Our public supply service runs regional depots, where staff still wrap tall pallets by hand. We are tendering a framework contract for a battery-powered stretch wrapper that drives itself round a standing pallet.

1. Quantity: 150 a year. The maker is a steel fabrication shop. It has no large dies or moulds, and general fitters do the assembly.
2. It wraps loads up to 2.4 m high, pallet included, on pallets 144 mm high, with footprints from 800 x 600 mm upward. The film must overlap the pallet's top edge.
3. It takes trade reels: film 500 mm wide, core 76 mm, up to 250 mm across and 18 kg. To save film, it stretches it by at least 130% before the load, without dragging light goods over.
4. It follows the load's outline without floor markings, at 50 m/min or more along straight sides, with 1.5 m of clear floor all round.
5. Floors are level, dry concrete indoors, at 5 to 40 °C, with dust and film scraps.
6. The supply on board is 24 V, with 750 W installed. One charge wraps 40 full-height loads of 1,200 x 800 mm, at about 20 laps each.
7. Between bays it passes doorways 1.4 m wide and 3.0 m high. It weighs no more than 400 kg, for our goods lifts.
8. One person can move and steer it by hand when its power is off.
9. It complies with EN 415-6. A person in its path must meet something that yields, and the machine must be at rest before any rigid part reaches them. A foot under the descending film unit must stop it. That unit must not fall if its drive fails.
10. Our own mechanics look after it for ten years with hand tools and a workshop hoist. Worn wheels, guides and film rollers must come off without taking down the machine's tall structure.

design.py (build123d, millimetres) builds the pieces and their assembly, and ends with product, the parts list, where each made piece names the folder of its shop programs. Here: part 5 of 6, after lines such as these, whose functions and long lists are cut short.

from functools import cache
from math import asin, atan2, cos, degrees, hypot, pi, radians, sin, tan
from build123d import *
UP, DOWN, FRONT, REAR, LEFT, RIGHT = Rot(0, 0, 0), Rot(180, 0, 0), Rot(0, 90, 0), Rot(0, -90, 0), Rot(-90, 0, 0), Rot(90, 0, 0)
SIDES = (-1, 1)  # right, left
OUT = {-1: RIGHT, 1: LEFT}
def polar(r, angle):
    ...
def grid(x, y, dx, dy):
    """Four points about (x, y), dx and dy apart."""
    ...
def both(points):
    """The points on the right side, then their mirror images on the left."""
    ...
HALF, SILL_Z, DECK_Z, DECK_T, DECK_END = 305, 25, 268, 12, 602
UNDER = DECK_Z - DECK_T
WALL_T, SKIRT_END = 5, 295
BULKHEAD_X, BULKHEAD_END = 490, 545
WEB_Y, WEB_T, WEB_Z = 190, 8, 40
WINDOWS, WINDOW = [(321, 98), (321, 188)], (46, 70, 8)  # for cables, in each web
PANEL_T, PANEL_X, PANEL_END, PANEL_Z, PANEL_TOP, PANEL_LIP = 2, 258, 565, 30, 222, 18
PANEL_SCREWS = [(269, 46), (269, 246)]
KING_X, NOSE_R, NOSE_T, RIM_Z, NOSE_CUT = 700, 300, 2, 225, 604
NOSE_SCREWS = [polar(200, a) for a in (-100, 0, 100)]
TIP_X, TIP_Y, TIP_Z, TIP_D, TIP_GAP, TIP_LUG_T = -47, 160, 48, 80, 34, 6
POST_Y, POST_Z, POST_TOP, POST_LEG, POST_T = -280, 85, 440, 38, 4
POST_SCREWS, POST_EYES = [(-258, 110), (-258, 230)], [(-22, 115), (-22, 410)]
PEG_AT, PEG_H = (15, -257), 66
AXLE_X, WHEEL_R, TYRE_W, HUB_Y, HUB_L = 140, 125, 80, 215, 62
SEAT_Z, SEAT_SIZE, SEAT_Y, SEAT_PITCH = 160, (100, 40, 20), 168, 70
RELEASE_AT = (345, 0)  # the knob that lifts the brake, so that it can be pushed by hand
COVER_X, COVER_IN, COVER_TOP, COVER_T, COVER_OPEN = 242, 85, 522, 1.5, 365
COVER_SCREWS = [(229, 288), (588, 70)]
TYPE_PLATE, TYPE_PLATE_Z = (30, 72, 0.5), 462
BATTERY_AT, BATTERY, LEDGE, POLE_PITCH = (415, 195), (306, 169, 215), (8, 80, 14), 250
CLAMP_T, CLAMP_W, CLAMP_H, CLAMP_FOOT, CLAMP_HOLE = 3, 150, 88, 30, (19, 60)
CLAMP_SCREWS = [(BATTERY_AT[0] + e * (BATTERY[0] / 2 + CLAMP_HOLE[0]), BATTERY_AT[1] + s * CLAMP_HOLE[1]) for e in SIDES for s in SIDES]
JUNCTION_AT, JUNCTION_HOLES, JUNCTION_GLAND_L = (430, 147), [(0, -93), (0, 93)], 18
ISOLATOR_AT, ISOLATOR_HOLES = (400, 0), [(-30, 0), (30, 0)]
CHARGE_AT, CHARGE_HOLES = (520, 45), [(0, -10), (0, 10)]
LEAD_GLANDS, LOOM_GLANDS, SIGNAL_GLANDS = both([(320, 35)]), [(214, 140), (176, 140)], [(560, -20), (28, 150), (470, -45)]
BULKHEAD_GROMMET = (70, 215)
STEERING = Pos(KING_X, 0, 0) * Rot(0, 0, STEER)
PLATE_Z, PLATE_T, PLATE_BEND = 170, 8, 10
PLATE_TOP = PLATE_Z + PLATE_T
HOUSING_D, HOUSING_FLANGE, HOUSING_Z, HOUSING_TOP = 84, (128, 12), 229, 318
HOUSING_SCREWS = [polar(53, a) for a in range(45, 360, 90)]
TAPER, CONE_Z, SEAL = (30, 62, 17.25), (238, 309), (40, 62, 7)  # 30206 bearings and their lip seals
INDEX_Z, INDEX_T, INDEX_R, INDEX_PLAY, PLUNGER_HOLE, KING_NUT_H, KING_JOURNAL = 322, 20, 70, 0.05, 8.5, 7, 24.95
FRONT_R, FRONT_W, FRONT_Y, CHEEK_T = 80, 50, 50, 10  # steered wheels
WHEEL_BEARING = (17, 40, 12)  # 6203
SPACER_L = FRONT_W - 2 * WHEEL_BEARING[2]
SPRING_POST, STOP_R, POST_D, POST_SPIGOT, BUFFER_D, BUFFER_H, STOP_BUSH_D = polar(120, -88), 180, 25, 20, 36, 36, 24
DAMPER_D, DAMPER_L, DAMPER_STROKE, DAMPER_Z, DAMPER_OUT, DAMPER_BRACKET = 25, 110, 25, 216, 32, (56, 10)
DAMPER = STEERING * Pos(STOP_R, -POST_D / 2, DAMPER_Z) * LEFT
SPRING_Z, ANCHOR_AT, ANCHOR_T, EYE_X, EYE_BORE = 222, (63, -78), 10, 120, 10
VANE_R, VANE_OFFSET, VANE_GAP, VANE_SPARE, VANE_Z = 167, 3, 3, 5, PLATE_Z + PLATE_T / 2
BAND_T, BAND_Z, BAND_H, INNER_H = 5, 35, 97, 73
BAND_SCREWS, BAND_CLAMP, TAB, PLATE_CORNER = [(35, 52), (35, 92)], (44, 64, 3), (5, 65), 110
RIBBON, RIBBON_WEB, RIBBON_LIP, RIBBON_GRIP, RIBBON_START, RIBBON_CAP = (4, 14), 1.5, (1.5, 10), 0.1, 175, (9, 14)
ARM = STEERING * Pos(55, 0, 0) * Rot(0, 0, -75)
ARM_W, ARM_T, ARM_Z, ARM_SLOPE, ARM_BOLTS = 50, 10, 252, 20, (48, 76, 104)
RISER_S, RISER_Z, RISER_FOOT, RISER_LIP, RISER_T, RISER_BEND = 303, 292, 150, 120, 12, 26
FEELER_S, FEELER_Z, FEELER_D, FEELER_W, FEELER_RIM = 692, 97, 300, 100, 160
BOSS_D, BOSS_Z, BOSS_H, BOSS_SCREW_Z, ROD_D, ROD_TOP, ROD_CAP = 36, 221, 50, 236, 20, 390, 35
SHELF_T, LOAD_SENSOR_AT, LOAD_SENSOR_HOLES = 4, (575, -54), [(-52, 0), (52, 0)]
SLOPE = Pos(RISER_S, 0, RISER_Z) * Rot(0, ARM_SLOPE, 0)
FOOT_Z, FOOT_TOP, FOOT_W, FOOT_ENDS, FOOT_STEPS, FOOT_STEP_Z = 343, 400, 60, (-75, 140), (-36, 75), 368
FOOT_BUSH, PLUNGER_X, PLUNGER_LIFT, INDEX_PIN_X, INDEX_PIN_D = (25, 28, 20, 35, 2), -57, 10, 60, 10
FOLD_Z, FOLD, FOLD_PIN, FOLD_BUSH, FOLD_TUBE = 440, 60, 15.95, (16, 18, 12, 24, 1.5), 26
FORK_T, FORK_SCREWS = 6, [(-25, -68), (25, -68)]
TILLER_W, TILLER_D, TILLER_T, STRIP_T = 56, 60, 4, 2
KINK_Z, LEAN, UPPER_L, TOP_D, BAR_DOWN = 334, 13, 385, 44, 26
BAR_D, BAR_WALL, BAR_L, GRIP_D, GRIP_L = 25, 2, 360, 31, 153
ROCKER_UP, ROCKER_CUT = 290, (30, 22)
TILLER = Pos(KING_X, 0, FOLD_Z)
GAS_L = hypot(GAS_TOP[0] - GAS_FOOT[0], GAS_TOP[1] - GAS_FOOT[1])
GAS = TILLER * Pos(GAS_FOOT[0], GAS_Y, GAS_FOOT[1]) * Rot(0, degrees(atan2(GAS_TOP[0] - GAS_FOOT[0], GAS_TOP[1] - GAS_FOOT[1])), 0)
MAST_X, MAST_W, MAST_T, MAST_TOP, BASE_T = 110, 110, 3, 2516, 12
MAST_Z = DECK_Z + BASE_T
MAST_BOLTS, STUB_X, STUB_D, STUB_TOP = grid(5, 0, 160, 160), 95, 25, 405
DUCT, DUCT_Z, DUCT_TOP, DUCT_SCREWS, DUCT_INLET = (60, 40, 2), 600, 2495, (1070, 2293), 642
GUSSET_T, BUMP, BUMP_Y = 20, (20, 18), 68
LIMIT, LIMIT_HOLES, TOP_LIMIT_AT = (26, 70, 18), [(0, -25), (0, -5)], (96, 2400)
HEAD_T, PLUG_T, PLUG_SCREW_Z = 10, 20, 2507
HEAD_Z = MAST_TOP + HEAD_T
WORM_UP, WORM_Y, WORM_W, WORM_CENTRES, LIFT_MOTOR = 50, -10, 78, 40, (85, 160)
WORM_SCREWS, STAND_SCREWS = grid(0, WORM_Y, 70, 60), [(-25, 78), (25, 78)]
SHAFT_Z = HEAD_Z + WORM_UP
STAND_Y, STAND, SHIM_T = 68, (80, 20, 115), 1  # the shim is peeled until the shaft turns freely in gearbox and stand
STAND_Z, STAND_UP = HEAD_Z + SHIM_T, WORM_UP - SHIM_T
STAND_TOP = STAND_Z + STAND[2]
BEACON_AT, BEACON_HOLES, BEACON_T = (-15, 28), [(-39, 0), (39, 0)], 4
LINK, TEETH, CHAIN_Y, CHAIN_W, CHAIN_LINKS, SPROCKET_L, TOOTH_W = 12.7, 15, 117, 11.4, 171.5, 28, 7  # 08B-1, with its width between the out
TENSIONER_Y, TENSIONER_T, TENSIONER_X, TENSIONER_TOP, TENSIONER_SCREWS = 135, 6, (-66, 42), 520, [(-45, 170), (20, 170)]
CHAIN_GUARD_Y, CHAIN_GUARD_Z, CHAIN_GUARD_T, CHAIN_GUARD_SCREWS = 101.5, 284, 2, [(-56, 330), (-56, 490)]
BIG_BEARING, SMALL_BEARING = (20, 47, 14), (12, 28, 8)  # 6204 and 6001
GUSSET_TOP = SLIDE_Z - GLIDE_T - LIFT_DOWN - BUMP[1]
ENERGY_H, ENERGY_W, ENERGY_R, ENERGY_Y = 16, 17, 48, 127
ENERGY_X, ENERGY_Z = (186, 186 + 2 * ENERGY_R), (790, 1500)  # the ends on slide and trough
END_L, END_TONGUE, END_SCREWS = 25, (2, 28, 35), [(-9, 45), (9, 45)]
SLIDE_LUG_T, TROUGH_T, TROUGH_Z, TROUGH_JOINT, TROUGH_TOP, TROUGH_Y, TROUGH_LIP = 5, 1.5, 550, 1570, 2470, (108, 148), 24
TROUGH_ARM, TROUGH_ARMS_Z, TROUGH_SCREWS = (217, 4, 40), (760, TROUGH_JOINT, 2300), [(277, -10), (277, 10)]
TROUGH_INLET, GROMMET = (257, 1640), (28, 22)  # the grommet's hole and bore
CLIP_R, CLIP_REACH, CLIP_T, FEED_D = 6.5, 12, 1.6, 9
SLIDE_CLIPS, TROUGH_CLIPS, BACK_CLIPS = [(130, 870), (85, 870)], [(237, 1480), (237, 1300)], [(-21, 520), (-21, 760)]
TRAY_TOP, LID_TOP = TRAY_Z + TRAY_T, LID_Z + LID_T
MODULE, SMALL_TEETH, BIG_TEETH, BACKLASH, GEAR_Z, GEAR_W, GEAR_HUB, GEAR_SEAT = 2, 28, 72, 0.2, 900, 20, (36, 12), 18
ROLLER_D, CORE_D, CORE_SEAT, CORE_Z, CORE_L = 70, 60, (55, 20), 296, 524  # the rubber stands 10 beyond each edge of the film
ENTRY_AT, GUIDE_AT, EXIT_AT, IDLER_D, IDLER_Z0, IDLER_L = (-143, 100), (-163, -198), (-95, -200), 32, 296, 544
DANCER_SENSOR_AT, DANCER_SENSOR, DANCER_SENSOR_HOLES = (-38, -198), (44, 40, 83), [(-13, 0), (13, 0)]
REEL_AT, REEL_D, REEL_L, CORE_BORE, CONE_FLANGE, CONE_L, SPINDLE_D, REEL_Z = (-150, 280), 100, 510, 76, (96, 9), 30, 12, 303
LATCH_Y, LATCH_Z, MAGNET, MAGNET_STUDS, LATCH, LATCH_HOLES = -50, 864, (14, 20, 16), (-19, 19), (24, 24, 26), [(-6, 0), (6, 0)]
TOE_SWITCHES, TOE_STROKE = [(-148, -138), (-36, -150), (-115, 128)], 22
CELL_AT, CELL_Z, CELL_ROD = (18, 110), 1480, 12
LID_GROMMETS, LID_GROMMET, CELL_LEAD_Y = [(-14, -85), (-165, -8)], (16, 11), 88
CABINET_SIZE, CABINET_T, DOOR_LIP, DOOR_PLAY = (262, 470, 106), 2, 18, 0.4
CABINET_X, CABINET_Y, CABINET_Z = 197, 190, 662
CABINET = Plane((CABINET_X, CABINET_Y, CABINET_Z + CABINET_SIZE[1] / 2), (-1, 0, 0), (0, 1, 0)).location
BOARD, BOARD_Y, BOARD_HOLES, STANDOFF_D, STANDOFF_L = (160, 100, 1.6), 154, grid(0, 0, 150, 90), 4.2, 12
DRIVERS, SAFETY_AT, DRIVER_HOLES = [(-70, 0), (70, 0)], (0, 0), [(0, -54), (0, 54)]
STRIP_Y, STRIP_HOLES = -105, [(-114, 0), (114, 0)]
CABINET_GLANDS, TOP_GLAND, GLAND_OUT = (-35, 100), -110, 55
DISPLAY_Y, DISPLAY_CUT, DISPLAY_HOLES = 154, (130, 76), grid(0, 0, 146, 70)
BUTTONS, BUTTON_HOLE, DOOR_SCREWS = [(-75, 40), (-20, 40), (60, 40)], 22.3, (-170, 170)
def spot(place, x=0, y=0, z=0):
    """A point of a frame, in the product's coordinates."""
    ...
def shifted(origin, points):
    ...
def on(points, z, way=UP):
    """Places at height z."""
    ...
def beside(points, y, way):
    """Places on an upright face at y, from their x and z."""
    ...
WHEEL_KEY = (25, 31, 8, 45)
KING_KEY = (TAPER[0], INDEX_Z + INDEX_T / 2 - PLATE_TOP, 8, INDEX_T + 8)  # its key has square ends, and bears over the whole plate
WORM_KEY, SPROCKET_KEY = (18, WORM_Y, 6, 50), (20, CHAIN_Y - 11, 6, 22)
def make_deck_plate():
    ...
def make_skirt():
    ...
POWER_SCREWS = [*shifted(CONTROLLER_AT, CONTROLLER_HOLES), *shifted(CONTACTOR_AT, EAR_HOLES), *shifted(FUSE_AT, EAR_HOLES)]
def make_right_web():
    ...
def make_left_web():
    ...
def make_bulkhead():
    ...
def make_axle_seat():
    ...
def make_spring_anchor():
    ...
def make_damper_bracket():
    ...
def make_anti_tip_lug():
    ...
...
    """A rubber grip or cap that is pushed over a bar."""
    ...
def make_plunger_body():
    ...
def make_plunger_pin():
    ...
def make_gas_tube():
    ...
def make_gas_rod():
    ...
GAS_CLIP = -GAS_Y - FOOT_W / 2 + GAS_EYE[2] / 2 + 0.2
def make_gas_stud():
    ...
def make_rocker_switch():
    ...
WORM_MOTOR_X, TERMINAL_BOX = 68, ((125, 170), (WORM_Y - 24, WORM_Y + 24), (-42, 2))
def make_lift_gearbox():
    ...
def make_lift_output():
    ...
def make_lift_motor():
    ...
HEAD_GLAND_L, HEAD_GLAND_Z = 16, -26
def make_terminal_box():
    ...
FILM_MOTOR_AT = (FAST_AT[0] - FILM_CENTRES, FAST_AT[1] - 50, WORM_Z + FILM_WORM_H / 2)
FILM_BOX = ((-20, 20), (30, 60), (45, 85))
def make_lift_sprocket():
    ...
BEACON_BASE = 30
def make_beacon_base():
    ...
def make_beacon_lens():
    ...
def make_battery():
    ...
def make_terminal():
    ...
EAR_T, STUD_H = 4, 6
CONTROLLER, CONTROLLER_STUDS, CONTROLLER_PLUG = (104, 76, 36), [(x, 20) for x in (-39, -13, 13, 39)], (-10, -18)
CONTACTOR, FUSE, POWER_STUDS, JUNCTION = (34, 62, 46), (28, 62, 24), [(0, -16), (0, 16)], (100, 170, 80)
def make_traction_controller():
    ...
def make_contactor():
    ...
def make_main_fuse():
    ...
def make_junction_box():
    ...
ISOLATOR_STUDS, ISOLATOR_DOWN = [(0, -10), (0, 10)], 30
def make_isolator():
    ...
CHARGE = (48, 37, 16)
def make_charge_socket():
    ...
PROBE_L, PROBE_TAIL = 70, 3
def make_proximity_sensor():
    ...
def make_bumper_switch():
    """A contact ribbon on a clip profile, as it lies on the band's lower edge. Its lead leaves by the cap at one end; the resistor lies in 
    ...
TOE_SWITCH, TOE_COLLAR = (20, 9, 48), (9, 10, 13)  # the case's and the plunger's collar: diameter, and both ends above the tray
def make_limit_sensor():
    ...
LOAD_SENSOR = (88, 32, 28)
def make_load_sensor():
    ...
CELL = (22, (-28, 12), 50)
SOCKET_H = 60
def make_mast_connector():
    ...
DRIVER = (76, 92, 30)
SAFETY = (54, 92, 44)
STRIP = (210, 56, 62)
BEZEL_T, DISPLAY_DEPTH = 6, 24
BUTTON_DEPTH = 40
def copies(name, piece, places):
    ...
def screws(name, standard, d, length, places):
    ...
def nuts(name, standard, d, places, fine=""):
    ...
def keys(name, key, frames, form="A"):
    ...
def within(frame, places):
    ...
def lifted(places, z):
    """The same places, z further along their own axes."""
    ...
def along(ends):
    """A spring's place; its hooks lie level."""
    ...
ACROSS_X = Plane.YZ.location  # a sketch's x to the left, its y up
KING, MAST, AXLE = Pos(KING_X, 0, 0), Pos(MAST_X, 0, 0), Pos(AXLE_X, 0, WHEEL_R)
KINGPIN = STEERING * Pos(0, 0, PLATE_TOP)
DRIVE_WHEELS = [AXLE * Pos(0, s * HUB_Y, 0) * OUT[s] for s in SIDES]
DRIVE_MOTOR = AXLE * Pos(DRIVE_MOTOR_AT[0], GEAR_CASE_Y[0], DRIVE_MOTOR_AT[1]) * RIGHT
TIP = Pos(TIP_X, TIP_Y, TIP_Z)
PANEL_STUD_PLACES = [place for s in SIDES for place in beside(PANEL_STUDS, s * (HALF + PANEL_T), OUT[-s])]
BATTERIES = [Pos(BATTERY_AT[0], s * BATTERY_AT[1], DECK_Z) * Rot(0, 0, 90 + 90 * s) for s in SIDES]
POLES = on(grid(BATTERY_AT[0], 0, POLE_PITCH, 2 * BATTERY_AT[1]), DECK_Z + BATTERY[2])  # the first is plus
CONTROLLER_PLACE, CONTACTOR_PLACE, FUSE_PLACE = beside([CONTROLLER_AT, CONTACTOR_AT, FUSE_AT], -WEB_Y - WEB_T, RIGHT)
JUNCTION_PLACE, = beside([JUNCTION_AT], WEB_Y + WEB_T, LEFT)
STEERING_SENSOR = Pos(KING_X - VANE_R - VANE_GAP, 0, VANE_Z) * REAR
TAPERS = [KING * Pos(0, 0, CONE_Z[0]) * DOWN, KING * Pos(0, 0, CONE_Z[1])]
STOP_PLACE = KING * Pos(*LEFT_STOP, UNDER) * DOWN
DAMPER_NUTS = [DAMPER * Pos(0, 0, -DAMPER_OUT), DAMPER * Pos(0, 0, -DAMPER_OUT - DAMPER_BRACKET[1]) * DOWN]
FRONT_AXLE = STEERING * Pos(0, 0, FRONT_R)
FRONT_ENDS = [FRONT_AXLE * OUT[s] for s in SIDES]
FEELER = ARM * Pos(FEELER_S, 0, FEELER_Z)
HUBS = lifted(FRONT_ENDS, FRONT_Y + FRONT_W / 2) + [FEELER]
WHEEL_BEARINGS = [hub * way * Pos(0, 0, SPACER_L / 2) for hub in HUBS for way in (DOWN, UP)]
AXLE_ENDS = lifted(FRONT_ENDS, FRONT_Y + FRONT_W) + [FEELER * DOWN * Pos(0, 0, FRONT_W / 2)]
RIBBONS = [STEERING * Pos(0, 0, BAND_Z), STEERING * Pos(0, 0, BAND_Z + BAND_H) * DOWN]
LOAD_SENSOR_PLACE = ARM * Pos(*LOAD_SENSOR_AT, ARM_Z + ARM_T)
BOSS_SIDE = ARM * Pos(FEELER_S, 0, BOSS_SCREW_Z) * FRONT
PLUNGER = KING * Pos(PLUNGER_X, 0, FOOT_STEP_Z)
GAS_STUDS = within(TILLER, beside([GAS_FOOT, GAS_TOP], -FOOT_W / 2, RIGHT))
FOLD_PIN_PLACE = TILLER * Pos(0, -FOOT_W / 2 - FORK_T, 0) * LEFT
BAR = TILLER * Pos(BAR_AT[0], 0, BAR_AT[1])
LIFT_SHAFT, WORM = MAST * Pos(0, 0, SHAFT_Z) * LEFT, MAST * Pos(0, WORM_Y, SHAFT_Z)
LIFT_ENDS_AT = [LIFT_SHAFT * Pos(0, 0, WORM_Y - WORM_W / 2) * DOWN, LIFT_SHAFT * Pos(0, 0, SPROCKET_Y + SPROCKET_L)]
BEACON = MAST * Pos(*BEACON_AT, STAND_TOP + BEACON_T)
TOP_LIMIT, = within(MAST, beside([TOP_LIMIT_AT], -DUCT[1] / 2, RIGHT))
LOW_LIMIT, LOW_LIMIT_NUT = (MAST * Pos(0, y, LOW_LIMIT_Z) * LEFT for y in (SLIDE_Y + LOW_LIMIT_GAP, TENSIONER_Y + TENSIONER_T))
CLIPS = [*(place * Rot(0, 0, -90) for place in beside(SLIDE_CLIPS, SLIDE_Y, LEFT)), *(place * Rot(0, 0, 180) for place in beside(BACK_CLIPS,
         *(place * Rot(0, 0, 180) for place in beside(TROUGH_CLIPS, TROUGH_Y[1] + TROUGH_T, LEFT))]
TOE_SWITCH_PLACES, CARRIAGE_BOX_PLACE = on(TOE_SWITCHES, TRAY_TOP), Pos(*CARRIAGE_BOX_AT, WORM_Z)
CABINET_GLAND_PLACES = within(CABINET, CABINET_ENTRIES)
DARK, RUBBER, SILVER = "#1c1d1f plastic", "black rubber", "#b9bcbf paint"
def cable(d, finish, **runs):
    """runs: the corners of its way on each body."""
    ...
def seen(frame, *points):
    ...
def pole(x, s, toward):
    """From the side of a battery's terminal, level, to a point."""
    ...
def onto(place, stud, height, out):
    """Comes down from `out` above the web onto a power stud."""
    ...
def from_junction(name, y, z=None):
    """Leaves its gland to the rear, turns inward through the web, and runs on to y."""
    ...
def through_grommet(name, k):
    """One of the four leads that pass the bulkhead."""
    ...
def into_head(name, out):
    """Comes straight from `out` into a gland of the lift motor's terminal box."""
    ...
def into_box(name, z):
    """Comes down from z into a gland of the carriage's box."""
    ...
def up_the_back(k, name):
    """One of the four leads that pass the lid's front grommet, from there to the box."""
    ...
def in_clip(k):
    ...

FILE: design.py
def from_toe_switch(k, *way):
    """Its lead runs under the film along the tray, then up through two clips behind the carriage's back, away from the chassis."""
    centre, toward = Vector(*TOE_SWITCHES[k], TOE_LEAD_Z), Vector(*way[0], TOE_LEAD_Z)
    (x, y, _), (dx, dy) = in_clip(2), polar(2.4, 180 + 120 * k)
    level = [(*p, TOE_LEAD_Z) for p in (*way, (x + dx, y + dy))]
    return [centre + (toward - centre).normalized() * TOE_SWITCH[0] / 2, *level, (x + dx, y + dy, 790), *up_the_back(k, f"toe {k + 1}")]


def round_kingpin(k):
    """Its way on the steering plate, close to the axis."""
    r, z = 48 + 7 * k, PLATE_TOP + 8
    return seen(STEERING, (-30, r, z), (0.6 * r, r, z))


def to_strip(s, z):
    """Through the steering plate, and down inside the outer band into a strip's end cap at height z."""
    hole, cap, under = SWITCH_LEADS[s > 0], spot(band_side(s), RIBBON_START + RIBBON_CAP[1] / 2, -s * (BAND_T + RIBBON_CAP[0] / 2))[:2], PLATE_Z - 18
    return seen(STEERING, (0.75 * hole[0], 0.75 * hole[1], PLATE_TOP + 8), (*hole, PLATE_TOP + 8), (*hole, under), (*cap, under), (*cap, z))


RED, WHITE, GREY = "#a3221b rubber", "#d9dad6 rubber", "#6d7073 rubber"
POLE_Z, ISOLATOR_Z, BOARD_TOP = DECK_Z + BATTERY[2] + 7, DECK_Z - ISOLATOR_DOWN, STANDOFF_L + BOARD[2]
CHARGE_X, CHARGE_Z = CHARGE_AT[0] - CHARGE[0] / 2, DECK_Z + CHARGE[2] / 2
STUB, TOE_LEAD_Z, END_TOP = (MAST_X + STUB_X, 0), TRAY_TOP + 12, END_L + END_TONGUE[2]
FEED_OUTSIDE = (2 * TROUGH_INLET[0] - ENERGY_X[1], 2 * TROUGH_Y[1] + TROUGH_T - ENERGY_Y)  # the cable's bow has its top in the trough's grommet
FILM_MOTOR_PLACE = Pos(*FILM_MOTOR_AT) * RIGHT
STRIP_TOP, DRIVER_ENDS = STRIP_Y + STRIP[1] / 2, (DRIVERS[0][1] - DRIVER[1] / 2, DRIVERS[0][1] + DRIVER[1] / 2)
BOARD_PLUGS = {"signals": (0, -40), "lift": (-52, -40), "film": (52, -40), "panel": (0, 42)}  # on the logic board


def board_plug(name, z):
    x, y = BOARD_PLUGS[name]
    return [(x, BOARD_Y + y, z), (x, BOARD_Y + y, BOARD_TOP)]


def from_cabinet(k):
    x = CABINET_GLANDS[k]
    return [spot(CABINET, x, STRIP_Y - STRIP[1] / 2, GLAND_OUT), (CABINET_X - x, CABINET_Y + GLAND_OUT, 350)]


# Rails. Battery, 24 V 100 Ah: pole fuse 100 A, isolator, fuse 63 A and contactor, in 10 mm2. Behind the contactor lie the traction
# controller and the drives' rail, 24 V 40 A: in 6 mm2 to its fuse in the junction box, and by the cabinet's loom to both drivers.
# Control, 24 V 5 A: from behind the main fuse to its fuse in the junction box. Fuses of 2 A there and on the terminal strip guard
# every thin lead: the chassis' sensors, the mast head, the carriage, the stop circuit and the buttons. Logic, 5 V 0.3 A: made on
# the board. Charging: pole fuse 40 A to the socket, in 6 mm2; the charger is a unit of its own, and stays at the wall. There is no fan.
# Traction motor, 17 A and 50 at the peak, and its brake, 1 A: traction controller, two leads of 10 mm2 and the brake's twin lead.
# Lift motor, 15 A and 30 at the start, with brake and Hall encoder: left driver, mast loom, connector, pale mast cable, terminal box.
# Beacon and upper limit, 0.2 A: board, and the same way. That cable has two cores of 2.5 mm2 and six of 0.34.
# Film motor, 9 A and held to 15 at the peak: right driver, carriage cable, carriage box. It runs only while the film pulls the dancer
# off its stop: board, and the same way. That cable has two cores of 1.5 mm2 and twelve of 0.25.
# Lower limit, steering sensor, load sensor, charging interlock and the rocker's first pole: junction box, cabinet's loom, board.
# Each limit sensor slows the lift some 80 before its buffers, and the Hall encoder counts out the rest.
# Stop circuit. Six loops have inputs of their own on the safety controller: the stop button, the guard's switch, the brake's switch and
# the three toe switches in series, with two channels each, and the two bumper strips, whose end resistors are watched, so that a cut
# lead trips like a knock. The rocker's second pole and Reset's second contact end there too. Its four outputs are the contactor, 0.3 A,
# the traction controller's enable, LIFT_SAFE and FILM_SAFE; each of the last two gates one driver's enable on the board. Any open loop
# drops all four: the brakes close, and nothing starts again before Reset. Stop button, guard and brake are never muted, so nothing
# moves while the door is open or the knob on the deck holds the brake off. To free the machine, the rocker held to the rear mutes the
# bumper and gives contactor and traction alone, for a backward creep; Reset held mutes the toe loop and gives contactor and lift alone,
# for an upward creep.
# Stopping. A strip trips within 8 at the band's middle and 42 at its sides, the band's give included. The brake bites 50 ms later with
# 60 N m at each wheel, of which the tyres pass on 2.5 m/s2. The board reads the steering angle and takes 0.3 m/min off the top speed for
# each degree; a reading out of range gives a creep. The swings at the corners count the laps. The axle's way to a stand, against the way
# that is free from the touch to nose or steering plate, at the middle and at the worst place within 280 of it:
#   straight ahead, 55 m/min:  8 + 46 + 168 = 222 of 325;  42 + 46 + 168 = 256 of 338
#   26 degrees, 47.2 m/min:    8 + 39 + 124 = 171 of 298;  25 + 39 + 124 = 188 of 254
#   35 degrees, 44.5 m/min:    7 + 37 + 110 = 154 of 276;  21 + 37 + 110 = 168 of 225
# The feeler arm stands beside the bumper, on the load's side, and is not guarded by it. The machine keeps to 55 m/min,
# gathers speed at 0.5 m/s2 and backs only at a creep, so that no wheel lifts with the carriage up.
CABLES = [
    # Battery and traction
    cable(7, RED, chassis=[*pole(-1, -1, LEAD_GLANDS[0]), (*LEAD_GLANDS[0], 195), (ISOLATOR_AT[0], ISOLATOR_STUDS[0][1], 195), (ISOLATOR_AT[0], ISOLATOR_STUDS[0][1], ISOLATOR_Z)]),
    cable(7, RED, chassis=[(ISOLATOR_AT[0], ISOLATOR_STUDS[1][1], ISOLATOR_Z), (ISOLATOR_AT[0], ISOLATOR_STUDS[1][1], 174), (332, -60, 174), (332, -260, 174), *onto(FUSE_PLACE, POWER_STUDS[0], FUSE[2], 62)]),
    cable(7, RED, chassis=[*onto(FUSE_PLACE, POWER_STUDS[1], FUSE[2], 84)[::-1], *onto(CONTACTOR_PLACE, POWER_STUDS[1], CONTACTOR[2], 84)]),
    cable(7, RED, chassis=[*onto(CONTACTOR_PLACE, POWER_STUDS[0], CONTACTOR[2], 84)[::-1], *onto(CONTROLLER_PLACE, CONTROLLER_STUDS[3], CONTROLLER[2], 84)]),
    cable(7, RUBBER, chassis=[*pole(-1, 1, LEAD_GLANDS[1]), (*LEAD_GLANDS[1], 150), (320, -110, 150), (320, -170, 122), (320, -271, 122), *onto(CONTROLLER_PLACE, CONTROLLER_STUDS[0], CONTROLLER[2], 73)]),
    cable(7, RUBBER, chassis=[*pole(1, -1, (540, -80)), (540, -40, 420), (540, 40, 420), *pole(1, 1, (540, 80))[::-1]]),
    cable(7, RUBBER, chassis=[spot(DRIVE_MOTOR, 58, 8, 95), (303, -50, 128), (324, -110, 100), (324, -288, 100), *onto(CONTROLLER_PLACE, CONTROLLER_STUDS[1], CONTROLLER[2], 90)]),
    cable(7, RUBBER, chassis=[spot(DRIVE_MOTOR, 58, -8, 95), (303, -50, 112), (311, -110, 86), (311, -296, 86), (429, -296, 86), spot(CONTROLLER_PLACE, *CONTROLLER_STUDS[2], EAR_T + CONTROLLER[2] + STUD_H)]),
    cable(4, GREY, chassis=[spot(CONTROLLER_PLACE, -CONTROLLER[0] / 2, 26, 16), (310, -214, 111), (310, -150, 111), (270, -150, 120), spot(DRIVE_MOTOR, 25, 0, 185)]),
    cable(4, GREY, chassis=[*seen(CONTROLLER_PLACE, (CONTROLLER[0] / 2, 26, 24), (71, 26, 24)), *seen(CONTACTOR_PLACE, (33, 0, 24), (CONTACTOR[0] / 2, 0, 24))]),
    cable(5, RUBBER, chassis=[(*RELEASE_AT, DECK_Z - RELEASE_L), (*RELEASE_AT, 188), *seen(DRIVE_MOTOR, (55, -68, RELEASE_LEVER), (0, -68, RELEASE_LEVER), (0, -48, RELEASE_LEVER))]),  # the brake's Bowden cable
    *(cable(5, finish, chassis=[(CHARGE_X, CHARGE_AT[1] + s * 9, CHARGE_Z), (465, CHARGE_AT[1] + s * 9, CHARGE_Z), (440, s * 98, CHARGE_Z), (262, s * 98, CHARGE_Z), (262, s * 98, POLE_Z), *pole(-1, s, (262, s * 170))[::-1]])
      for s, finish in ((-1, RED), (1, RUBBER))),
    # From the junction box
    cable(4.5, RED, chassis=[*from_junction("control", -120), (310, -229, 206), spot(FUSE_PLACE, -6, POWER_STUDS[1][1], EAR_T + FUSE[2] + 3)]),
    cable(5.5, RED, chassis=[*from_junction("drives", -251), (410, -251, 160), spot(CONTACTOR_PLACE, -6, POWER_STUDS[0][1], EAR_T + CONTACTOR[2] + 3)]),
    cable(5.5, RUBBER, chassis=[*from_junction("minus", -241), spot(CONTROLLER_PLACE, CONTROLLER_STUDS[0][0] - 6, CONTROLLER_STUDS[0][1], EAR_T + CONTROLLER[2] + 3)]),
    cable(7, GREY, chassis=[*from_junction("controller", -271), *onto(CONTROLLER_PLACE, CONTROLLER_PLUG, CONTROLLER[2], 73)]),
    cable(4, GREY, chassis=[*from_junction("steering sensor", 140), (440, 50, 163), (440, 0, VANE_Z), spot(STEERING_SENSOR, z=PROBE_L)]),
    cable(4.5, GREY, chassis=[*from_junction("brake", 150), (320, 90, 68), *seen(DRIVE_MOTOR, (20, -52, 40), (20, -52, BRAKE_SWITCH[2][0]))]),
    cable(4, GREY, chassis=[*from_junction("lower limit", 175), (300, 114, 238), (150, 114, 238), (*SIGNAL_GLANDS[1], 238), (*SIGNAL_GLANDS[1], 330), *seen(LOW_LIMIT, (0, 0, PROBE_L + 30), (0, 0, PROBE_L))]),

    cable(4, GREY, chassis=[*from_junction("charging", 150), (SIGNAL_GLANDS[2][0], 120, 236), (*SIGNAL_GLANDS[2], 236), (*SIGNAL_GLANDS[2], 325),
                            (CHARGE_X + 9, CHARGE_AT[1], 325), (CHARGE_X + 9, CHARGE_AT[1], DECK_Z + CHARGE[2])]),
    cable(4.5, GREY, chassis=through_grommet("load sensor", 2), steering=[*round_kingpin(0), *seen(ARM, (60, -34, 186), (325, -34, 186), (325, -34, 286), (470, LOAD_SENSOR_AT[1], 280)), spot(LOAD_SENSOR_PLACE, -LOAD_SENSOR[0] / 2, 0, 18)]),
    cable(4.5, GREY, chassis=through_grommet("lower strip", 3), steering=[*round_kingpin(1), *to_strip(-1, BAND_Z + RIBBON_LIP[1] - RIBBON_WEB)]),
    cable(4.5, GREY, chassis=through_grommet("upper strip", 1), steering=[*round_kingpin(2), *to_strip(1, BAND_Z + BAND_H + RIBBON_WEB)]),
    cable(4.5, RUBBER, chassis=[*through_grommet("rocker", 0), (*SIGNAL_GLANDS[0], 225), (*SIGNAL_GLANDS[0], 310)],
          tiller=[*seen(TILLER, (-45, 12, -15), (-20.5, 12, -15), (-20.5, 12, 30), (0, 0, 120), (0, 0, KINK_Z)), *seen(TILLER * ROCKER, (80, 0, -12), (ROCKER_CUT[0] / 2 - 0.1, 0, -12))]),
    # The cabinet's two looms
    cable(12, RUBBER, chassis=[*from_cabinet(0), (*LOOM_GLANDS[0], 350), (*LOOM_GLANDS[0], 213), *from_junction("loom", LOOM_GLANDS[0][1])[::-1]]),
    cable(9, RUBBER, chassis=[*from_cabinet(1), (*LOOM_GLANDS[1], 350), (*LOOM_GLANDS[1], 210), (*STUB, 210), (*STUB, STUB_TOP - STUB_THREAD + 2)]),
    # Up the mast
    cable(9, WHITE, chassis=[(*STUB, STUB_TOP + SOCKET_H), (*STUB, 515), (295, 0, 560), (285, 0, DUCT_INLET), (186, 0, DUCT_INLET), (186, -8, 2470), *into_head("mast", 33)]),
    cable(4, RUBBER, chassis=[*seen(TOP_LIMIT, (0, -LIMIT[1] / 2, 12), (0, -65, 12), (0, -65, -17)), *into_head("limit", 16)]),
    cable(4.5, RUBBER, chassis=[spot(BEACON, 22.6, 22.6, 15), (135, 68, 2660), (205, 50, 2660), (205, 50, SHAFT_Z + HEAD_GLAND_Z), *into_head("beacon", 20)]),
    # The carriage cable: from the cabinet's top into the trough's back, through the energy chain, and along the slide into the hood
    cable(FEED_D, RUBBER, chassis=[*seen(CABINET, (-96, STRIP_TOP, GLAND_OUT), (-96, -45, GLAND_OUT), (TOP_GLAND, 0, GLAND_OUT), (TOP_GLAND, CABINET_SIZE[1] / 2 + 70, GLAND_OUT)),
                                   (*in_clip(5)[:2], 1250), (*in_clip(4)[:2], 1510), (*FEED_OUTSIDE, 1590), (*FEED_OUTSIDE, TROUGH_INLET[1]),
                                   (ENERGY_X[1], ENERGY_Y, TROUGH_INLET[1]), (ENERGY_X[1], ENERGY_Y, ENERGY_Z[1] + END_L)]),
    cable(ENERGY_H, DARK, chassis=[(ENERGY_X[1], ENERGY_Y, ENERGY_Z[1]), (ENERGY_X[1], ENERGY_Y, ENERGY_Z[1] - 15)], carriage=[(ENERGY_X[0], ENERGY_Y, ENERGY_Z[0] - 15), (ENERGY_X[0], ENERGY_Y, ENERGY_Z[0])]),
    cable(FEED_D, RUBBER, carriage=[(ENERGY_X[0], ENERGY_Y, ENERGY_Z[0] + END_L), (ENERGY_X[0], ENERGY_Y, in_clip(0)[2]), (152, *in_clip(0)[1:]), (65, *in_clip(1)[1:]), (15, in_clip(1)[1], 895),
                                    (-35, in_clip(1)[1], 895), (-35, in_clip(1)[1], 1075), *into_box("feed", 1075)]),
    # On the carriage
    cable(6, RUBBER, carriage=[*seen(FILM_MOTOR_PLACE, (0, 49, FILM_BOX[2][0]), (0, 49, 0)), (-124, 40, 1036), *into_box("motor", 1036)]),
    cable(4, RUBBER, carriage=[(CELL_AT[0], CELL_LEAD_Y, CELL_Z - CELL[2] / 2), (CELL_AT[0], CELL_LEAD_Y + 12, 1380), (CELL_AT[0], CELL_LEAD_Y + 12, 980), (CELL_AT[0], CELL_LEAD_Y, 907), (-23, CELL_LEAD_Y, 907),
                               (-23, CELL_LEAD_Y + 8, 1054), *into_box("photocell", 1054)]),
    *(cable(4, RUBBER, carriage=from_toe_switch(k, *way)) for k, way in enumerate(([(-118, -123), (-36, -123)], [(-31, -125)], [(-90, 112), (-85, 75), (-40, 70)]))),
    cable(4, RUBBER, carriage=[(-28, DANCER_SENSOR_AT[1] + DANCER_SENSOR[1] / 2, 825), (-28, -140, 825), (*up_the_back(3, "dancer")[0][:2], 825), *up_the_back(3, "dancer")[1:]]),
    cable(4, RUBBER, carriage=[(LID_GROMMETS[1][0], LATCH_Y + LATCH[1] / 2, 862), (*LID_GROMMETS[1], 862), (*LID_GROMMETS[1], 926), (-135, 90, 926), (-35, 130, 926), (-35, 130, 1060), *into_box("guard", 1060)]),
    # In the cabinet
    *(cable(8, GREY, chassis=seen(CABINET, (x + 20, STRIP_TOP, 22), (x + 20, DRIVER_ENDS[0], 22))) for x, _ in DRIVERS),
    cable(8, GREY, chassis=seen(CABINET, (10, STRIP_TOP, 22), (10, SAFETY_AT[1] - SAFETY[1] / 2, 22))),
    *(cable(4, GREY, chassis=seen(CABINET, (BOARD_PLUGS[name][0], DRIVER_ENDS[1], 28), (BOARD_PLUGS[name][0], 80, 28), *board_plug(name, 48))) for name in ("lift", "film")),
    cable(9, GREY, chassis=seen(CABINET, (0, STRIP_TOP, 58), *board_plug("signals", 58))),
    cable(5, GREY, chassis=seen(CABINET, (0, DISPLAY_Y - 20, DOOR_Z - DISPLAY_DEPTH), (0, DISPLAY_Y - 20, 55), *board_plug("panel", 55))),
    *(cable(4, GREY, chassis=seen(CABINET, (x, y, DOOR_Z - BUTTON_DEPTH), (x, y, 54), (x, STRIP_TOP, 54))) for x, y in BUTTONS),
]

LIFT_RATIO = 360 / (TEETH * LINK)  # degrees of the sprocket to a millimetre of lift
LAP = 900


def film_feed(turns):
    """What the film turns, before and after it is stretched, for so many turns of the fast roller."""
    stretched = 360 * turns * ROLLER_D
    unwound = stretched * SMALL_TEETH / BIG_TEETH
    return {"reel": unwound / REEL_D, "upper cone.turn": unwound / REEL_D, "entry roller": unwound / IDLER_D, "turn roller": -unwound / IDLER_D, "fast roller": 360 * turns,
            "guide roller": stretched / IDLER_D, "dancer roller": -stretched / IDLER_D, "exit roller": -stretched / IDLER_D}


if __name__ == "__main__":
    assembly = Compound(children=[
        Pos(0, 0, UNDER) * make_deck_plate(),  # Deck plate-1
        Pos(0, 0, SILL_Z) * make_skirt(),  # Skirt-1
        Pos(0, -WEB_Y, 0) * RIGHT * make_right_web(),  # Right web-1
        Pos(0, WEB_Y + WEB_T, 0) * RIGHT * make_left_web(),  # Left web-1
        Pos(BULKHEAD_X, 0, SILL_Z) * make_bulkhead(),  # Bulkhead-1
        *copies("Axle seat", make_axle_seat(), [Pos(AXLE_X, s * (WEB_Y - SEAT_SIZE[1] / 2), SEAT_Z) * Rot(0, 0, 90 - 90 * s) for s in SIDES]),  # Axle seat
        Pos(*ANCHOR_AT, SPRING_Z) * ACROSS_X * make_spring_anchor(),  # Spring anchor-1
        STEERING * Pos(STOP_R, -POST_D / 2 - DAMPER_OUT, DAMPER_Z) * RIGHT * make_damper_bracket(),  # Damper bracket-1
        *copies("Anti-tip lug", make_anti_tip_lug(), [TIP * Pos(0, y, 0) * RIGHT for y in (-TIP_GAP / 2, TIP_GAP / 2 + TIP_LUG_T)]),  # Anti-tip lug
        TIP * LEFT * make_anti_tip_wheel(),  # Anti-tip wheel-1
        TIP * Pos(0, -TIP_GAP / 2, 0) * LEFT * make_washer(10.2, 15, TIP_GAP),  # Anti-tip bush-1
        *screws("Anti-tip bolt", "ISO4017", 10, 60, [TIP * Pos(0, TIP_GAP / 2 + TIP_LUG_T, 0) * LEFT]),  # Anti-tip bolt
        *nuts("Anti-tip nut", "ISO7040", 10, [TIP * Pos(0, -TIP_GAP / 2 - TIP_LUG_T, 0) * RIGHT]),  # Anti-tip nut
        Pos(0, POST_Y, POST_Z) * make_film_post(),  # Film post-1
        Pos(*PEG_AT, POST_TOP) * make_film_peg(),  # Film peg-1
        *screws("Post screw", "ISO7380", 5, 10, [Pos(-POST_T, y, z) * REAR for y, z in POST_SCREWS] + on([PEG_AT], POST_TOP - POST_T, DOWN)),  # Post screw
        Pos(0, -HALF, 0) * make_right_panel(),  # Right panel-1
        Pos(0, HALF, 0) * make_left_panel(),  # Left panel-1
        *copies("Panel stud", make_stud(), PANEL_STUD_PLACES),  # Panel stud
        *nuts("Panel nut", "ISO4032", 5, lifted(PANEL_STUD_PLACES, PANEL_T + WALL_T)),  # Panel nut
        *screws("Panel screw", "ISO7380", 5, 10, [place for s in SIDES for place in beside(PANEL_SCREWS, s * (HALF + PANEL_T), OUT[s])]),  # Panel screw
        KING * Pos(0, 0, DECK_Z) * make_nose_cover(),  # Nose cover-1
        KING * Pos(0, 0, RIM_Z) * Rot(0, 0, -RIM_ARC / 2) * make_nose_rim(),  # Nose rim-1
        *screws("Nose screw", "ISO7380", 5, 12, within(KING, on(NOSE_SCREWS, DECK_Z + NOSE_T))),  # Nose screw

        AXLE * make_transaxle(),  # Transaxle-1
        DRIVE_MOTOR * make_drive_motor(),  # Drive motor-1
        DRIVE_MOTOR * make_brake_switch(),  # Brake switch-1
        Pos(*RELEASE_AT, DECK_Z) * make_brake_release(),  # Brake release-1
        *copies("Half shaft", make_half_shaft(), DRIVE_WHEELS),  # Half shaft
        *keys("Wheel key", WHEEL_KEY, DRIVE_WHEELS),  # Wheel key
        *copies("Drive hub", make_drive_hub(), DRIVE_WHEELS),  # Drive hub
        *copies("Drive tyre", make_drive_tyre(), DRIVE_WHEELS),  # Drive tyre
        *copies("Hub washer", make_washer(10.5, 36, 3), lifted(DRIVE_WHEELS, HUB_L)),  # Hub washer
        *screws("Hub bolt", "ISO4017", 10, 25, lifted(DRIVE_WHEELS, HUB_L + 3)),  # Hub bolt
        *screws("Axle screw", "ISO4762", 10, 30, within(AXLE, on(grid(0, 0, SEAT_PITCH, 2 * SEAT_Y), PAD_Z, DOWN))),  # Axle screw

        *copies("Battery", make_battery(), BATTERIES),  # Battery
        POLES[0] * make_terminal(),  # Pole fuse-1
        *copies("Pole terminal", make_terminal(), POLES[1:]),  # Pole terminal
        *copies("Battery clamp", make_battery_clamp(), [place * Rot(0, 0, a) * Pos(BATTERY[0] / 2, 0) for place in BATTERIES for a in (0, 180)]),  # Battery clamp
        *screws("Clamp screw", "ISO4762", 8, 16, on(both(CLAMP_SCREWS), DECK_Z + CLAMP_T)),  # Clamp screw
        Pos(COVER_X, -HALF, DECK_Z) * make_right_cover_wall(),  # Right cover wall-1
        Pos(COVER_X, HALF, DECK_Z) * make_left_cover_wall(),  # Left cover wall-1
        *copies("Cover top", make_cover_top(), on(both([((COVER_X + DECK_END) / 2, (HALF + COVER_IN) / 2)]), COVER_TOP - COVER_T)),  # Cover top
        *screws("Cover screw", "ISO4017", 6, 12, on(both(COVER_SCREWS), DECK_Z + COVER_T)),  # Cover screw
        Pos(COVER_X, -(HALF + COVER_IN) / 2, TYPE_PLATE_Z) * REAR * make_type_plate(),  # Type plate-1
        CONTROLLER_PLACE * make_traction_controller(),  # Traction controller-1
        CONTACTOR_PLACE * make_contactor(),  # Contactor-1
        FUSE_PLACE * make_main_fuse(),  # Main fuse-1
        JUNCTION_PLACE * make_junction_box(),  # Junction box-1
        Pos(*ISOLATOR_AT, DECK_Z) * make_isolator(),  # Isolator-1
        *screws("Power screw", "ISO4762", 5, 12, lifted(beside(POWER_SCREWS, -WEB_Y - WEB_T, RIGHT) + within(JUNCTION_PLACE, on(JUNCTION_HOLES, 0)) + on(shifted(ISOLATOR_AT, ISOLATOR_HOLES), DECK_Z), EAR_T)),  # Power screw
        Pos(*CHARGE_AT, DECK_Z) * make_charge_socket(),  # Charge socket-1
        *screws("Socket screw", "ISO4762", 4, 25, on(shifted(CHARGE_AT, CHARGE_HOLES), DECK_Z + CHARGE[2])),  # Socket screw
        *copies("Lead gland", make_gland(16), on(LEAD_GLANDS + SIGNAL_GLANDS, DECK_Z)),  # Lead gland
        *copies("Loom gland", make_gland(20), on(LOOM_GLANDS, DECK_Z) + CABINET_GLAND_PLACES),  # Loom gland
        *copies("Gland nut", make_nut("ISO4032", 20), [place * DOWN * Pos(0, 0, CABINET_T) for place in CABINET_GLAND_PLACES]),  # Gland nut
        Pos(BULKHEAD_X, *BULKHEAD_GROMMET) * REAR * make_grommet(*GROMMET, WALL_T),  # Grommet-1
        *copies("Edge strip", make_edge_strip(), beside(WINDOWS, -WEB_Y, RIGHT) + beside(WINDOWS, WEB_Y, LEFT)),  # Edge strip
        STEERING_SENSOR * make_proximity_sensor(),  # Steering sensor-1
        *copies("Proximity sensor", make_proximity_sensor(), [LOW_LIMIT]),  # Proximity sensor
        *nuts("Sensor nut", "ISO4035", 12, [Pos(BULKHEAD_X + WALL_T, 0, VANE_Z) * FRONT, Pos(BULKHEAD_X, 0, VANE_Z) * REAR, *TOE_SWITCH_PLACES, LOW_LIMIT_NUT], "x1"),  # Sensor nut

        KING * Pos(0, 0, DECK_Z) * make_steering_housing(),  # Steering housing-1
        *screws("Housing screw", "ISO4762", 8, 25, within(KING, on(HOUSING_SCREWS, DECK_Z + HOUSING_FLANGE[1]))),  # Housing screw
        *copies("Taper cup", make_taper_cup(), TAPERS),  # Taper cup
        *copies("Taper cone", make_taper_cone(), TAPERS),  # Taper cone
        *copies("Lip seal", make_lip_seal(), lifted(TAPERS, 2)),  # Lip seal
        KINGPIN * make_kingpin(),  # Kingpin-1
        STEERING * Pos(0, 0, CONE_Z[1]) * make_seal_sleeve(),  # Seal sleeve-1
        *keys("Kingpin key", KING_KEY, [KINGPIN], "B"),  # Kingpin key
        STEERING * Pos(0, 0, INDEX_Z) * make_index_plate(),  # Index plate-1
        STEERING * Pos(0, 0, INDEX_Z + INDEX_T) * make_king_nut(),  # Kingpin nut-1
        STEERING * Pos(0, 0, PLATE_Z) * make_steering_plate(),  # Steering plate-1
        *copies("Steering post", make_steering_post(), within(STEERING, on([SPRING_POST, (STOP_R, 0)], PLATE_TOP))),  # Steering post
        *copies("Fork cheek", make_fork_cheek(), [FRONT_AXLE * Pos(0, s * (FRONT_Y - SPACER_L - CHEEK_T / 2) + CHEEK_T / 2, 0) * RIGHT for s in SIDES]),  # Fork cheek
        FRONT_AXLE * LEFT * make_front_axle(),  # Front axle-1
        *copies("Wheel spacer", make_wheel_spacer(), lifted(FRONT_ENDS, FRONT_Y - SPACER_L) + lifted(HUBS, -SPACER_L / 2)),  # Wheel spacer
        *copies("Steered wheel", make_steered_wheel(), HUBS[:2]),  # Steered wheel
        *copies("Wheel bearing inner", make_inner_ring(WHEEL_BEARING), WHEEL_BEARINGS),  # Wheel bearing inner
        *copies("Wheel bearing outer", make_outer_ring(WHEEL_BEARING), WHEEL_BEARINGS),  # Wheel bearing outer
        *copies("Axle washer", make_washer(8.4, 24, 2), AXLE_ENDS + [GAS_STUDS[1] * Pos(0, 0, -2)]),  # Axle washer
        *screws("Axle bolt", "ISO4017", 8, 16, lifted(AXLE_ENDS, 2)),  # Axle bolt
        *copies("Stop bush", make_stop_bush(), [STOP_PLACE]),  # Stop bush
        *copies("Stop rubber", make_stop_rubber(), [STOP_PLACE]),  # Stop rubber
        *copies("Stop washer", make_washer(10.5, 30, 2.5), lifted([STOP_PLACE], BUFFER_H)),  # Stop washer
        *screws("Stop bolt", "ISO4017", 10, 50, lifted([STOP_PLACE], BUFFER_H + 2.5)),  # Stop bolt
        DAMPER * make_damper_body(),  # Damper body-1
        DAMPER * make_damper_rod(),  # Damper rod-1
        *copies("Damper nut", make_nut("ISO4032", DAMPER_D), DAMPER_NUTS),  # Damper nut
        Pos(EYE_X, ANCHOR_AT[1], SPRING_Z) * FRONT * make_eye_bolt(),  # Eye bolt-1
        *nuts("Eye nut", "ISO4032", 10, [Pos(*ANCHOR_AT, SPRING_Z) * FRONT * Pos(0, 0, ANCHOR_T), Pos(*ANCHOR_AT, SPRING_Z) * REAR]),  # Eye nut
        along(STEER_ENDS) * make_steering_spring(),  # Steering spring-1

        STEERING * Pos(0, 0, BAND_Z) * make_outer_band(),  # Outer band-1
        STEERING * Pos(0, 0, BAND_Z) * make_inner_band(),  # Inner band-1
        *copies("Band clamp", make_band_clamp(), [STEERING * band_places([BAND_CLAMP_AT], s, 0)[0] for s in SIDES]),  # Band clamp
        *screws("Band screw", "ISO7380", 6, 20, [STEERING * place for s in SIDES for place in band_places(BAND_SCREWS, s, -BAND_CLAMP[2])]),  # Band screw
        *copies("Bumper switch", make_bumper_switch(), RIBBONS),  # Bumper switch
        ARM * make_feeler_bracket(),  # Feeler bracket-1
        ARM * make_feeler_arm(),  # Feeler arm-1
        *screws("Arm bolt", "ISO4017", 8, 20, [ARM * SLOPE * Pos(a, 0, RISER_T + ARM_T) for a in ARM_BOLTS]),  # Arm bolt
        ARM * Pos(FEELER_S, 0, BOSS_Z) * make_feeler_boss(),  # Feeler boss-1
        *screws("Boss bolt", "ISO4017", 8, 16, [BOSS_SIDE * Pos(0, 0, ROD_D / 2 + 16)]),  # Boss bolt
        *nuts("Lock nut", "ISO4035", 8, [BOSS_SIDE * Pos(0, 0, BOSS_D / 2), GAS_STUDS[1] * DOWN * Pos(0, 0, (FOOT_W - TILLER_W) / 2 + TILLER_T)]),  # Lock nut
        LOAD_SENSOR_PLACE * Pos(0, 0, -SHELF_T) * make_sensor_shelf(),  # Sensor shelf-1
        LOAD_SENSOR_PLACE * make_load_sensor(),  # Load sensor-1
        *screws("Shelf screw", "ISO4762", 4, 8, within(LOAD_SENSOR_PLACE, on(LOAD_SENSOR_HOLES, EAR_T))),  # Shelf screw
        FEELER * Pos(0, 0, FRONT_W / 2) * make_feeler_rod(),  # Feeler rod-1
        ARM * Pos(FEELER_S, 0, ROD_TOP - ROD_CAP) * make_cap(ROD_D + 4, ROD_CAP + 3, ROD_D, ROD_CAP),  # Rod cap-1
        FEELER * make_feeler_hub(),  # Feeler hub-1
        FEELER * make_feeler_tyre(),  # Feeler tyre-1

        KING * Pos(0, 0, FOOT_Z) * make_tiller_foot(),  # Tiller foot-1
        *copies("Foot bush", make_bush(FOOT_BUSH), [KING * Pos(0, 0, KING_SHOULDER + FOOT_BUSH[4]) * DOWN, KING * Pos(0, 0, FOOT_TOP)]),  # Foot bush
        KING * Pos(0, 0, KING_TOP) * make_washer(10.5, 36, 3),  # Kingpin washer-1
        *screws("Kingpin bolt", "ISO4017", 10, 20, [STEERING * Pos(0, 0, KING_TOP + 3)]),  # Kingpin bolt
        KING * Pos(INDEX_PIN_X, 0, FOOT_Z - INDEX_PIN_IN) * make_pin(INDEX_PIN_D, 40),  # Index pin-1
        PLUNGER * make_plunger_body(),  # Plunger body-1
        PLUNGER * make_plunger_pin(),  # Plunger pin-1
        *copies("Tiller fork", make_tiller_fork(), [TILLER * Pos(0, y, 0) * RIGHT for y in (-FOOT_W / 2, FOOT_W / 2 + FORK_T)]),  # Tiller fork
        *screws("Fork screw", "ISO4762", 8, 25, [TILLER * place for s in SIDES for place in beside(FORK_SCREWS, s * (FOOT_W / 2 + FORK_T), OUT[s])]),  # Fork screw
        FOLD_PIN_PLACE * make_fold_pin(),  # Fold pin-1
        FOLD_PIN_PLACE * Pos(0, 0, FOLD_GRIP) * make_e_clip(12, 23, 1.3),  # Fold clip-1
        *copies("Tiller side", make_tiller_side(), [TILLER * Pos(0, y, 0) * RIGHT for y in (TILLER_T - TILLER_W / 2, TILLER_W / 2)]),  # Tiller side
        TILLER * make_tiller_back(),  # Tiller back-1

        TILLER * make_tiller_front(),  # Tiller front-1
        TILLER * Pos(0, -TILLER_W / 2, 0) * LEFT * make_fold_tube(),  # Fold tube-1
        *copies("Fold bush", make_bush(FOLD_BUSH), [TILLER * OUT[s] * Pos(0, 0, TILLER_W / 2) for s in SIDES]),  # Fold bush
        BAR * Pos(0, -BAR_L / 2, 0) * LEFT * make_handle_bar(),  # Handle bar-1
        *copies("Grip", make_cap(GRIP_D, GRIP_L, BAR_D, GRIP_L - 3), [BAR * OUT[s] * Pos(0, 0, BAR_L / 2 + 3 - GRIP_L) for s in SIDES]),  # Grip
        TILLER * ROCKER * make_rocker_switch(),  # Rocker switch-1
        *copies("Gas stud", make_gas_stud(), GAS_STUDS),  # Gas stud
        *copies("Gas clip", make_e_clip(6, 12, 0.7), lifted(GAS_STUDS, GAS_CLIP)),  # Gas clip
        GAS * make_gas_tube(),  # Gas tube-1
        GAS * Pos(0, 0, GAS_L) * make_gas_rod(),  # Gas rod-1

        MAST * Pos(0, 0, DECK_Z) * make_mast_base(),  # Mast base-1
        MAST * Pos(0, 0, MAST_Z) * make_mast(),  # Mast-1
        *copies("Mast gusset", make_mast_gusset(), [MAST * Rot(0, 0, a) * Pos(-GUSSET_T / 2, 0, MAST_Z) * ACROSS_X for a in (180, 0)]),  # Mast gusset
        MAST * Pos(STUB_X, 0, STUB_TOP - STUB_L) * make_socket_stub(),  # Socket stub-1
        MAST * Pos(DUCT_X, 0, DUCT_Z) * make_cable_duct(),  # Cable duct-1
        *copies("Duct grommet", make_grommet(*DUCT_GROMMET, DUCT[2]), [MAST * DUCT_MOUTH]),  # Duct grommet
        *copies("Lead grommet", make_grommet(*LEAD_GROMMET, DUCT[2]), [MAST * LEAD_MOUTH]),  # Lead grommet
        *copies("Rivet nut", make_rivet_nut(), within(MAST, DUCT_THREADS)),  # Rivet nut
        *screws("Duct screw", "ISO7380", 5, 10, within(MAST, DUCT_THREADS[:2])),  # Duct screw
        *copies("Trough arm", make_trough_arm(), [Pos(0, 0, z) for z in TROUGH_ARMS_Z]),  # Trough arm
        Pos(0, 0, TROUGH_Z) * make_cable_trough(),  # Cable trough-1
        Pos(0, 0, TROUGH_JOINT) * make_upper_trough(),  # Upper trough-1
        *copies("Trough nut", make_clinch_nut(5), beside(TROUGH_HOLES, TROUGH_Y[0], LEFT) + beside(TROUGH_CLIPS, TROUGH_Y[1], RIGHT)),  # Trough nut
        *screws("Trough screw", "ISO7380", 5, 10, beside(TROUGH_HOLES, TROUGH_FACE - TROUGH_ARM[1], RIGHT)),  # Trough screw
        *copies("Trough grommet", make_grommet(*GROMMET, TROUGH_T), beside([TROUGH_INLET], TROUGH_Y[1] + TROUGH_T, LEFT)),  # Trough grommet
        *copies("Energy chain end", make_energy_chain_end(), ENERGY_ENDS),  # Energy chain end
        *copies("End nut", make_clinch_nut(4), [place * DOWN for place in end_screws(ENERGY_ENDS[1], -TROUGH_T)]),  # End nut
        *screws("End screw", "ISO7380", 4, 8, [place for end in ENERGY_ENDS for place in end_screws(end, END_TONGUE[0])]),  # End screw
        *copies("Cable clip", make_cable_clip(), CLIPS),  # Cable clip
        *screws("Clip screw", "ISO7380", 5, 8, lifted(CLIPS, CLIP_T)),  # Clip screw
        *copies("Mast washer", make_washer(13, 24, 2.5), within(MAST, on(MAST_BOLTS, MAST_Z))),  # Mast washer
        *screws("Mast bolt", "ISO4017", 12, 30, within(MAST, on(MAST_BOLTS, MAST_Z + 2.5))),  # Mast bolt
        MAST * Pos(STUB_X, 0, STUB_TOP) * make_mast_connector(),  # Mast connector-1
        *copies("Buffer", make_buffer(), within(MAST, on(both([(0, BUMP_Y)]), GUSSET_TOP) + on(both([(0, BUMP_Y)]), MAST_TOP, DOWN))),  # Buffer
        TOP_LIMIT * make_limit_sensor(),  # Limit sensor-1
        *screws("Limit screw", "ISO4762", 5, 30, within(TOP_LIMIT, on(LIMIT_HOLES, LIMIT[2]))),  # Limit screw
        MAST * Pos(0, 0, MAST_TOP - PLUG_T) * make_mast_plug(),  # Mast plug-1
        *screws("Plug screw", "ISO7380", 8, 16, [MAST * Pos(0, 0, PLUG_SCREW_Z) * way * Pos(0, 0, MAST_W / 2) for way in (REAR, FRONT)]),  # Plug screw
        MAST * Pos(0, 0, MAST_TOP) * make_head_plate(),  # Head plate-1
        WORM * make_lift_gearbox(),  # Lift gearbox-1
        WORM * LEFT * make_lift_output(),  # Lift output-1
        WORM * Pos(WORM_MOTOR_X, 0, WORM_CENTRES) * FRONT * make_lift_motor(),  # Lift motor-1
        MAST * Pos(0, 0, SHAFT_Z) * make_terminal_box(),  # Terminal box-1
        *screws("Gearbox screw", "ISO4762", 6, 40, within(MAST, on(WORM_SCREWS, MAST_TOP - PLUG_T, DOWN))),  # Gearbox screw
        LIFT_SHAFT * make_lift_shaft(),  # Lift shaft-1
        *keys("Worm key", WORM_KEY, [LIFT_SHAFT]),  # Worm key
        *keys("Sprocket key", SPROCKET_KEY, [LIFT_SHAFT]),  # Sprocket key
        MAST * Pos(0, STAND_Y + STAND[1] / 2, HEAD_Z) * make_stand_shim(),  # Stand shim-1
        MAST * Pos(0, STAND_Y, STAND_Z) * make_bearing_stand(),  # Bearing stand-1
        *screws("Stand screw", "ISO4762", 8, 25, within(MAST, on(STAND_SCREWS, MAST_TOP, DOWN))),  # Stand screw
        LIFT_SHAFT * Pos(0, 0, LIFT_BEARING_Y) * make_inner_ring(BIG_BEARING),  # Lift bearing inner-1
        LIFT_SHAFT * Pos(0, 0, LIFT_BEARING_Y) * make_outer_ring(BIG_BEARING),  # Lift bearing outer-1
        LIFT_SHAFT * Pos(0, 0, STAND_Y + STAND[1]) * make_shaft_spacer(),  # Shaft spacer-1
        LIFT_SHAFT * Pos(0, 0, CHAIN_Y) * make_lift_sprocket(),  # Lift sprocket-1
        *copies("Shaft washer", make_washer(6.4, 26, 2.5), LIFT_ENDS_AT),  # Shaft washer
        *screws("Shaft screw", "ISO4762", 6, 16, lifted(LIFT_ENDS_AT, 2.5)),  # Shaft screw
        MAST * Pos(0, 0, STAND_TOP) * make_beacon_plate(),  # Beacon plate-1
        *screws("Plate screw", "ISO7380", 5, 12, within(MAST, on(STAND_SCREWS, STAND_TOP + BEACON_T))),  # Plate screw
        BEACON * make_beacon_base(),  # Beacon base-1
        BEACON * Pos(0, 0, BEACON_BASE) * make_beacon_lens(),  # Beacon lens-1
        *screws("Beacon screw", "ISO7380", 4, 8, within(BEACON, on(BEACON_HOLES, 4))),  # Beacon screw
        MAST * Pos(0, TENSIONER_Y, DECK_Z) * make_tensioner(),  # Tensioner-1
        *screws("Tensioner screw", "ISO4762", 8, 20, within(MAST, on(TENSIONER_SCREWS, DECK_Z + TENSIONER_T))),  # Tensioner screw
        MAST * Pos(0, 0, CHAIN_GUARD_Z) * make_chain_guard(),  # Chain guard-1
        *copies("Chain guard nut", make_clinch_nut(5), within(MAST, beside(CHAIN_GUARD_SCREWS, TENSIONER_Y - CHAIN_GUARD_T, RIGHT))),  # Chain guard nut
        *screws("Chain guard screw", "ISO7380", 5, 10, within(MAST, beside(CHAIN_GUARD_SCREWS, TENSIONER_Y + TENSIONER_T, LEFT))),  # Chain guard screw
        MAST * make_chain_lid(),  # Chain lid-1
